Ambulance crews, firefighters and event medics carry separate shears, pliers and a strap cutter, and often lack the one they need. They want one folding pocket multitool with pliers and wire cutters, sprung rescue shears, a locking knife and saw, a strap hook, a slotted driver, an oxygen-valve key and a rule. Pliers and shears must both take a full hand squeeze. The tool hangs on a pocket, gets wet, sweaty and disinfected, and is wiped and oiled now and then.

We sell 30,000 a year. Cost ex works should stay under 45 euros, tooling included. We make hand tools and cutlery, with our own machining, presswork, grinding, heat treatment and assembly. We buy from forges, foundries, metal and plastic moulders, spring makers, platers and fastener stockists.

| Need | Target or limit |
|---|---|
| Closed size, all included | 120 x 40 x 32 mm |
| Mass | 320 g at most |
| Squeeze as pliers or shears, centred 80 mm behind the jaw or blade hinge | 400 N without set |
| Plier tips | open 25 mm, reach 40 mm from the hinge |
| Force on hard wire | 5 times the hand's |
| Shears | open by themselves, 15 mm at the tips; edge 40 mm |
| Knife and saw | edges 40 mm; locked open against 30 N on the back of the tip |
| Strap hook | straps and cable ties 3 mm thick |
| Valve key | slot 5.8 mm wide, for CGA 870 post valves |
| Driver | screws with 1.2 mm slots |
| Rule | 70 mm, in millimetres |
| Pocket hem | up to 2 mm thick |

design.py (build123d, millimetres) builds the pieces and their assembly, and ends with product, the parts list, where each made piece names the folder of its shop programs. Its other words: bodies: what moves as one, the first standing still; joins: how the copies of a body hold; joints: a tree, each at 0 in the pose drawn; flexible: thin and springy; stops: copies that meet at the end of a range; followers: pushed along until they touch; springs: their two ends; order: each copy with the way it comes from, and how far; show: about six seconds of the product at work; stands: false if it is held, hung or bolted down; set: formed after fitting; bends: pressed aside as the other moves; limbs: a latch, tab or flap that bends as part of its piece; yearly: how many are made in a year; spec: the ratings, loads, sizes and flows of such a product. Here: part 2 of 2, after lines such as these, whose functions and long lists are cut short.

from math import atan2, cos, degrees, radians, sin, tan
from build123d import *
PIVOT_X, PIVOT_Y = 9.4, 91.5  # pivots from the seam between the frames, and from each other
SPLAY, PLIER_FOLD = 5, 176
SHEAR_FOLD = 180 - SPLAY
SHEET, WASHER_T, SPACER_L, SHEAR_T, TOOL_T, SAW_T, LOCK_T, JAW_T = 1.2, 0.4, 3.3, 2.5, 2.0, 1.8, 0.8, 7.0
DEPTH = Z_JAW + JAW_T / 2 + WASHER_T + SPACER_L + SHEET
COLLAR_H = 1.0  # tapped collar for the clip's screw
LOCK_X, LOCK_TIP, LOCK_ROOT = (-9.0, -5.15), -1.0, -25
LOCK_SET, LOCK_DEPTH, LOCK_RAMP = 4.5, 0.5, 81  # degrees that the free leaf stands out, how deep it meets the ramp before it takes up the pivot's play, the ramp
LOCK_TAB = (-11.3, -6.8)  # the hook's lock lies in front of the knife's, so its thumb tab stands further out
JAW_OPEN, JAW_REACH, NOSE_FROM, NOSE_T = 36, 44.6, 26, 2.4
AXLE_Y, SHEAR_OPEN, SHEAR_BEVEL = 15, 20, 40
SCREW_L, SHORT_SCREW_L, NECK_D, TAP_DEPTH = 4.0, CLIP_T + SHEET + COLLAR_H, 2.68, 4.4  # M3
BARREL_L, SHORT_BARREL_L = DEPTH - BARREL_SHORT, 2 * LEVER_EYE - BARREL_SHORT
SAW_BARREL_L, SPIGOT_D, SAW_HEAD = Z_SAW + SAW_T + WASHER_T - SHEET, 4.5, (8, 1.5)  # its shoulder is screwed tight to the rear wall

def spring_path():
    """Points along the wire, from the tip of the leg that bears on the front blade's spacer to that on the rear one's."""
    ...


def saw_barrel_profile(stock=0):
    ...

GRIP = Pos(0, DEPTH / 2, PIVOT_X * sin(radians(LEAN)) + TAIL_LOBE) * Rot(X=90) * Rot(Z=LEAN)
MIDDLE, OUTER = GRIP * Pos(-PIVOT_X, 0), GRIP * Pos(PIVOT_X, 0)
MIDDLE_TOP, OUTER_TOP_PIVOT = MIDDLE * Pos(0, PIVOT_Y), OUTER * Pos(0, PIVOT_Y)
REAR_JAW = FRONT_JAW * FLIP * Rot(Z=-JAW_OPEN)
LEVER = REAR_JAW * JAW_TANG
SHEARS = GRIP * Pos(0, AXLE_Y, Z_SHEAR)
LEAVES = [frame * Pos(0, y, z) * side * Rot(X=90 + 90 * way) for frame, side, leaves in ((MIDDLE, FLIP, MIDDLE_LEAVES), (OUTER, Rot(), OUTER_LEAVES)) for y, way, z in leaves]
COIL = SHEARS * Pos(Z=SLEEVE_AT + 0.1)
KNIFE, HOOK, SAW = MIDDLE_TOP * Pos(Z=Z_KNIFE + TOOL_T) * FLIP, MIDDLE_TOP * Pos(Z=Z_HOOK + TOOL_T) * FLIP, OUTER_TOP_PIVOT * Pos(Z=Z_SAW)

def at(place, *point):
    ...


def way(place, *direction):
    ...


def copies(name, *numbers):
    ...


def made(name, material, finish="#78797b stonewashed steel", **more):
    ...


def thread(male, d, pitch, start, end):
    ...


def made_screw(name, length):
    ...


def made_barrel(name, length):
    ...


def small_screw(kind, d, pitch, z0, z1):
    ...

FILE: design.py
def hinge(name, on, moves, place, axis, limit, holds_by, **after):
    return {"name": name, "type": "hinge", "on": on, "moves": moves, "at": at(place, 0, 0, 0), "axis": axis, "range": [0, limit], "holds_by": holds_by, "after": after}


def put(place, direction, travel, *names):
    return [{"put": [name], "from": way(place, *direction), "travel": travel} for name in names]

def fit_leaves(*numbers):
    return [step for n in numbers for step in put(LEAVES[n - 1], (-1, 0, 0), 30, f"Leaf-{n}") + put(LEAVES[n - 1], (1, 0, 0), 10, f"Rivet-{n}")]


def lock_leaf(tool, place):
    return {"name": f"{tool.lower()} release", "of": f"{tool} lock-1", "box": [[LOCK_TAB[0] - 1, LOCK_ROOT, -LOCK_T - 1], [LOCK_X[1] + 0.5, LOCK_TIP + 0.5, 1]],
            "at": at(place, sum(LOCK_X) / 2, LOCK_ROOT, -LOCK_T / 2), "axis": way(place, 1, 0, 0), "range": [0, LOCK_SET]}


BLADE_STEEL, SOFT_STEEL, SPRING_STEEL = "stainless steel 420", "stainless steel 304", "stainless spring steel 301"
CLOCKWISE, ANTICLOCKWISE = [0, 1, 0], [0, -1, 0]
FRONT, REAR, RIGHT, LEFT, ABOVE, BELOW = (0, 0, 1), (0, 0, -1), (1, 0, 0), (-1, 0, 0), (0, 1, 0), (0, -1, 0)
LOCKED = {"Pivot screw-1": "Barrel-1", "Pivot screw-2": "Barrel-2", "Pivot screw-3": "Barrel-3", "Lever screw-2": "Saw barrel-1", "Lever screw-1": "Short barrel-1",
          "Axle screw-1": "Shear axle-1", "Cutter screw-1": "Jaw-1", "Cutter screw-2": "Jaw-2", "Driver screw-1": "Driver-1", "Driver screw-2": "Driver-1",
          "Short screw-1": "Outer frame-1", "Clip screw-1": "Outer frame-1", "Clip screw-2": "Outer frame-1"}
TOOLS = {"Knife": KNIFE, "Hook": HOOK, "Saw": SAW}
STOWED = {"squeeze": JAW_OPEN, "lever": PLIER_FOLD, "outer": SHEAR_FOLD}

product = {
    "name": "Folding multitool with pliers and rescue shears",
    "yearly": 30000,
    "stands": False,
    "pieces": {
        **made("Middle frame", BLADE_STEEL),
        **made("Outer frame", BLADE_STEEL, threads=[thread(False, 3, 0.5, (0, PIVOT_Y, DEPTH), (0, PIVOT_Y, DEPTH - SHEET - COLLAR_H))]),
        **made("Jaw", BLADE_STEEL),
        **made("Jaw pin", SOFT_STEEL, set=True),
        **made("Cutter", "tool steel O1", "blackened steel"),
        **made("Lever", BLADE_STEEL),
        **made("Driver", BLADE_STEEL, "blackened steel"),
        **made("Clip", BLADE_STEEL, flexible=True),
        **made("Catch", BLADE_STEEL, "blackened steel", flexible=True),
        **made("Knife lock", BLADE_STEEL, "stainless steel", flexible=True),
        **made("Hook lock", BLADE_STEEL, "stainless steel", flexible=True),
        **made("Saw lock", BLADE_STEEL, "stainless steel", flexible=True),
        **made("Leaf", BLADE_STEEL, flexible=True),
        **made("Shear blade", BLADE_STEEL, "stainless steel"),
        **made("Shear axle", BLADE_STEEL, "stainless steel"),
        **made("Shear spring", SPRING_STEEL, "stainless steel", flexible=True),
        **made("Spring sleeve", SOFT_STEEL, "stainless steel"),
        **made("Knife", BLADE_STEEL, "stainless steel"),
        **made("Saw", BLADE_STEEL, "stainless steel"),
        **made("Hook", BLADE_STEEL, "stainless steel"),
        **made_screw("Pivot screw", SCREW_L),
        **made_screw("Short screw", SHORT_SCREW_L),
        **made_screw("Lever screw", SCREW_L),
        **made_barrel("Barrel", BARREL_L),
        **made_barrel("Short barrel", SHORT_BARREL_L),
        **made("Saw barrel", BLADE_STEEL, threads=[thread(False, 3, 0.5, (0, 0, saw_barrel_profile()[0][1]), (0, 0, SAW_HEAD[1]))]),
        **made("Spacer", SOFT_STEEL, "stainless steel"),
        **made("Long spacer", SOFT_STEEL, "stainless steel"),
        **made("Washer", "phosphor bronze", "bronze"),
        "Disc spring": {"bought": "disc spring 9 x 6.1 x 0.35, 135 N", "material": SPRING_STEEL, "finish": "stainless steel", "flexible": True},
        "Cutter screw": small_screw("button head screw M2.5x5", 2.5, 0.45, 0, -5),
        "Clip screw": small_screw("low pan head screw JCIS 10-70 M2x2", 2, 0.4, 0, -2),
        "Driver screw": small_screw("countersunk screw JCIS 10-70 M2x3.5", 2, 0.4, -0.85, -3.5),
        "Axle screw": {"bought": "ISO10642 M3x12", "finish": "stainless steel"},
        "Rivet": {"bought": "mushroom head rivet DIN 674 1.6x3", "material": SOFT_STEEL, "finish": "stainless steel", "set": True},
        "Lever rivet": {"bought": "mushroom head rivet DIN 674 1.6x3", "material": SOFT_STEEL, "finish": "stainless steel", "set": True},
        "Stop peg": {"bought": "hardened cylindrical roller DIN 5402 4x4", "material": BLADE_STEEL, "finish": "stainless steel"},
    },
    "bodies": {
        "middle frame": ["Middle frame-1"],
        "front jaw": ["Jaw-1", "Cutter-1", "Cutter screw-1"],
        "rear jaw": ["Jaw-2", "Cutter-2", "Cutter screw-2", "Jaw pin-1"],
        "lever": ["Lever-1", "Driver-1", *copies("Driver screw", 1, 2), "Lever screw-1", "Short barrel-1", "Leaf-4", "Lever rivet-1", *copies("Disc spring", 10, 11)],
        "front blade": ["Shear blade-1", "Stop peg-1", "Shear spring-1", "Long spacer-1", "Washer-7"],
        "rear blade": ["Shear blade-2", "Stop peg-2", "Shear axle-1", "Axle screw-1", "Spring sleeve-1", "Disc spring-12", "Long spacer-2", "Spacer-4", "Washer-9"],
        "outer frame": ["Outer frame-1", "Clip-1", "Catch-1", "Barrel-3", "Pivot screw-3", "Saw barrel-1", "Lever screw-2", "Short screw-1", "Saw lock-1", "Leaf-3",
                        *copies("Clip screw", 1, 2), *copies("Rivet", 3, 4, 5), *copies("Washer", 8, 10), *copies("Disc spring", 5, 6, 7, 8)],
        "knife": ["Knife-1"], "hook": ["Hook-1"], "saw": ["Saw-1"],
    },
    "joins": [["Jaw pin-1", "Jaw-2", "stake"], ["Shear axle-1", "Shear blade-2", "press"], ["Stop peg-1", "Shear blade-1", "press"], ["Stop peg-2", "Shear blade-2", "press"],
              *[[f"Rivet-{n}", f"Leaf-{n}", "stake"] for n in (1, 2, 3)], ["Rivet-4", "Catch-1", "stake"], ["Rivet-5", "Catch-1", "stake"], ["Lever rivet-1", "Leaf-4", "stake"],
              *[[screw, nut, "glue"] for screw, nut in LOCKED.items()]],  # threadlocker, which a key can break
    "joints": [  # the disc springs in its stack give each fold 0.15 N m of friction; knife, hook and saw lock when open
        hinge("head", "middle frame", "front jaw", MIDDLE_TOP, CLOCKWISE, PLIER_FOLD, ["Washer-5", "Jaw-1"], **STOWED),
        hinge("squeeze", "front jaw", "rear jaw", REAR_JAW, ANTICLOCKWISE, JAW_OPEN, "hand"),
        hinge("lever", "rear jaw", "lever", LEVER, CLOCKWISE, PLIER_FOLD, ["Disc spring-11", "Jaw-2"], squeeze=JAW_OPEN),
        hinge("shears", "middle frame", "front blade", MIDDLE, CLOCKWISE, SHEAR_FOLD, ["Washer-6", "Shear blade-1"]),
        hinge("snip", "front blade", "rear blade", SHEARS, ANTICLOCKWISE, SHEAR_OPEN, "hand", **STOWED, head=PLIER_FOLD, shears=SHEAR_FOLD),
        hinge("outer", "rear blade", "outer frame", OUTER, CLOCKWISE, SHEAR_FOLD, ["Washer-8", "Shear blade-2"]),  # when shut, the catch holds it too
        hinge("knife", "middle frame", "knife", MIDDLE_TOP, ANTICLOCKWISE, 180, ["Washer-1", "Knife-1"], shears=90),
        hinge("hook", "middle frame", "hook", MIDDLE_TOP, ANTICLOCKWISE, 180, ["Washer-2", "Hook-1"], shears=90),
        hinge("saw", "outer frame", "saw", OUTER_TOP_PIVOT, CLOCKWISE, 180, ["Washer-10", "Saw-1"], outer=90),
    ],
    "stops": [{"joint": joint, "at": angle, "between": pair} for joint, angle, pair in (
        ("head", 0, ["Jaw-1", "Middle frame-1"]), ("lever", 0, ["Jaw-2", "Lever-1"]), ("squeeze", 0, ["Jaw-1", "Jaw-2"]), ("squeeze", JAW_OPEN, ["Jaw-1", "Jaw-2"]),
        ("shears", SHEAR_FOLD, ["Shear blade-1", "Middle frame-1"]), ("outer", SHEAR_FOLD, ["Shear blade-2", "Outer frame-1"]),
        ("shears", 0, ["Shear blade-2", "Middle frame-1"]), ("outer", 0, ["Shear blade-1", "Outer frame-1"]),
        ("snip", 0, ["Stop peg-2", "Shear blade-1"]), ("snip", SHEAR_OPEN, ["Stop peg-2", "Shear blade-1"]),
        ("knife", 180, ["Knife-1", "Middle frame-1"]), ("hook", 180, ["Hook-1", "Middle frame-1"]), ("saw", 180, ["Saw-1", "Outer frame-1"]))],
    "limbs": [lock_leaf(tool, place) for tool, place in TOOLS.items()],
    "followers": [{"joint": f"{tool.lower()} release", "between": [f"{tool.lower()} release", f"{tool}-1"], "toward": 1} for tool in TOOLS],
    "bends": [["Leaf-1", "Shear blade-1"], ["Leaf-2", "Jaw-1"], ["Leaf-3", "Shear blade-2"], ["Leaf-4", "Jaw-2"], ["Catch-1", "Middle frame-1"]],

    "springs": [{"copy": "Shear spring-1", "from": ["front blade", at(COIL, *spring_path()[0])], "to": ["rear blade", at(COIL, *spring_path()[-1])]}],
    "order": [
        {"put": ["Middle frame-1"]}, *fit_leaves(1, 2),
        {"group": "pliers", "steps": [
            {"put": ["Jaw-2"]}, *put(GRIP, FRONT, 15, "Jaw-1", "Jaw pin-1", "Cutter-2", "Cutter screw-2", "Disc spring-11"), *put(GRIP, REAR, 15, "Cutter-1", "Cutter screw-1", "Disc spring-10"),
            {"group": "lever", "steps": [{"put": ["Lever-1"]}, *put(LEVER, LEFT, 20, "Leaf-4"), *put(LEVER, RIGHT, 10, "Lever rivet-1"),
                                         *put(LEVER, REAR, 15, "Driver-1"), *put(LEVER, FRONT, 10, *copies("Driver screw", 1, 2))]},
            *put(LEVER, BELOW, 20, "@lever"), *put(GRIP, FRONT, 15, "Short barrel-1"), *put(GRIP, REAR, 10, "Lever screw-1")]},
        *put(GRIP, RIGHT, 25, "Disc spring-9", "Spacer-1", "Washer-1", "Knife-1", "Knife lock-1", "Washer-2", "Hook-1", "Hook lock-1", "Washer-3", "Disc spring-1", "Disc spring-2", "Washer-4"),
        *put(GRIP, ABOVE, 20, "@pliers", "Washer-5", "Spacer-2"), *put(GRIP, REAR, 30, "Barrel-1"), *put(GRIP, FRONT, 10, "Pivot screw-1"),
        {"group": "shears", "steps": [
            {"put": ["Shear blade-2"]}, *put(GRIP, REAR, 10, "Stop peg-2", "Shear axle-1"),
            *put(GRIP, FRONT, 15, "Shear blade-1", "Stop peg-1", "Disc spring-12", "Shear spring-1", "Spring sleeve-1", "Axle screw-1")]},
        *put(GRIP, BELOW, 20, "Spacer-3", "Washer-6"), *put(GRIP, RIGHT, 35, "@shears"), *put(GRIP, BELOW, 20, "Washer-7", "Long spacer-1", "Disc spring-3", "Disc spring-4"),
        *put(GRIP, REAR, 30, "Barrel-2"), *put(GRIP, FRONT, 10, "Pivot screw-2"),
        {"group": "outer frame", "steps": [
            {"put": ["Outer frame-1"]}, *fit_leaves(3), *put(GRIP, LEFT, 20, "Catch-1"), *put(GRIP, REAR, 10, "Rivet-4", "Rivet-5"),
            *put(GRIP, ABOVE, 20, "Disc spring-7", "Disc spring-8"), *put(GRIP, LEFT, 25, "Saw lock-1", "Saw-1", "Washer-10"),
            {"put": ["Saw barrel-1"], "path": [way(GRIP, 0, 0, 6), way(GRIP, -25, 0, 0)]}, *put(GRIP, REAR, 10, "Lever screw-2"),
            *put(GRIP, FRONT, 20, "Clip-1", "Short screw-1"), *put(GRIP, ABOVE, 10, *copies("Clip screw", 1, 2))]},
        *put(GRIP, RIGHT, 30, "@outer frame"), *put(GRIP, BELOW, 20, "Disc spring-5", "Disc spring-6", "Washer-8", "Washer-9", "Spacer-4", "Long spacer-2"),
        *put(GRIP, REAR, 30, "Barrel-3"), *put(GRIP, FRONT, 10, "Pivot screw-3"),
    ],
    "spec": {"grams": 268, "loads": [{"joint": "squeeze", "newtons": 400}]},
    "show": [{"move": move, "seconds": seconds} for move, seconds in (
        ({"squeeze": JAW_OPEN}, 0.8), ({"squeeze": 0}, 0.8), ({"squeeze": JAW_OPEN}, 0.8), ({"lever": PLIER_FOLD, "outer": SHEAR_FOLD}, 0.8),
        ({"head": PLIER_FOLD}, 0.7), ({"shears": SHEAR_FOLD, "snip": SHEAR_OPEN}, 0.8), ({"snip": 0}, 0.7), ({"knife": 180, "hook": 120, "saw": 180}, 0.8))],
}
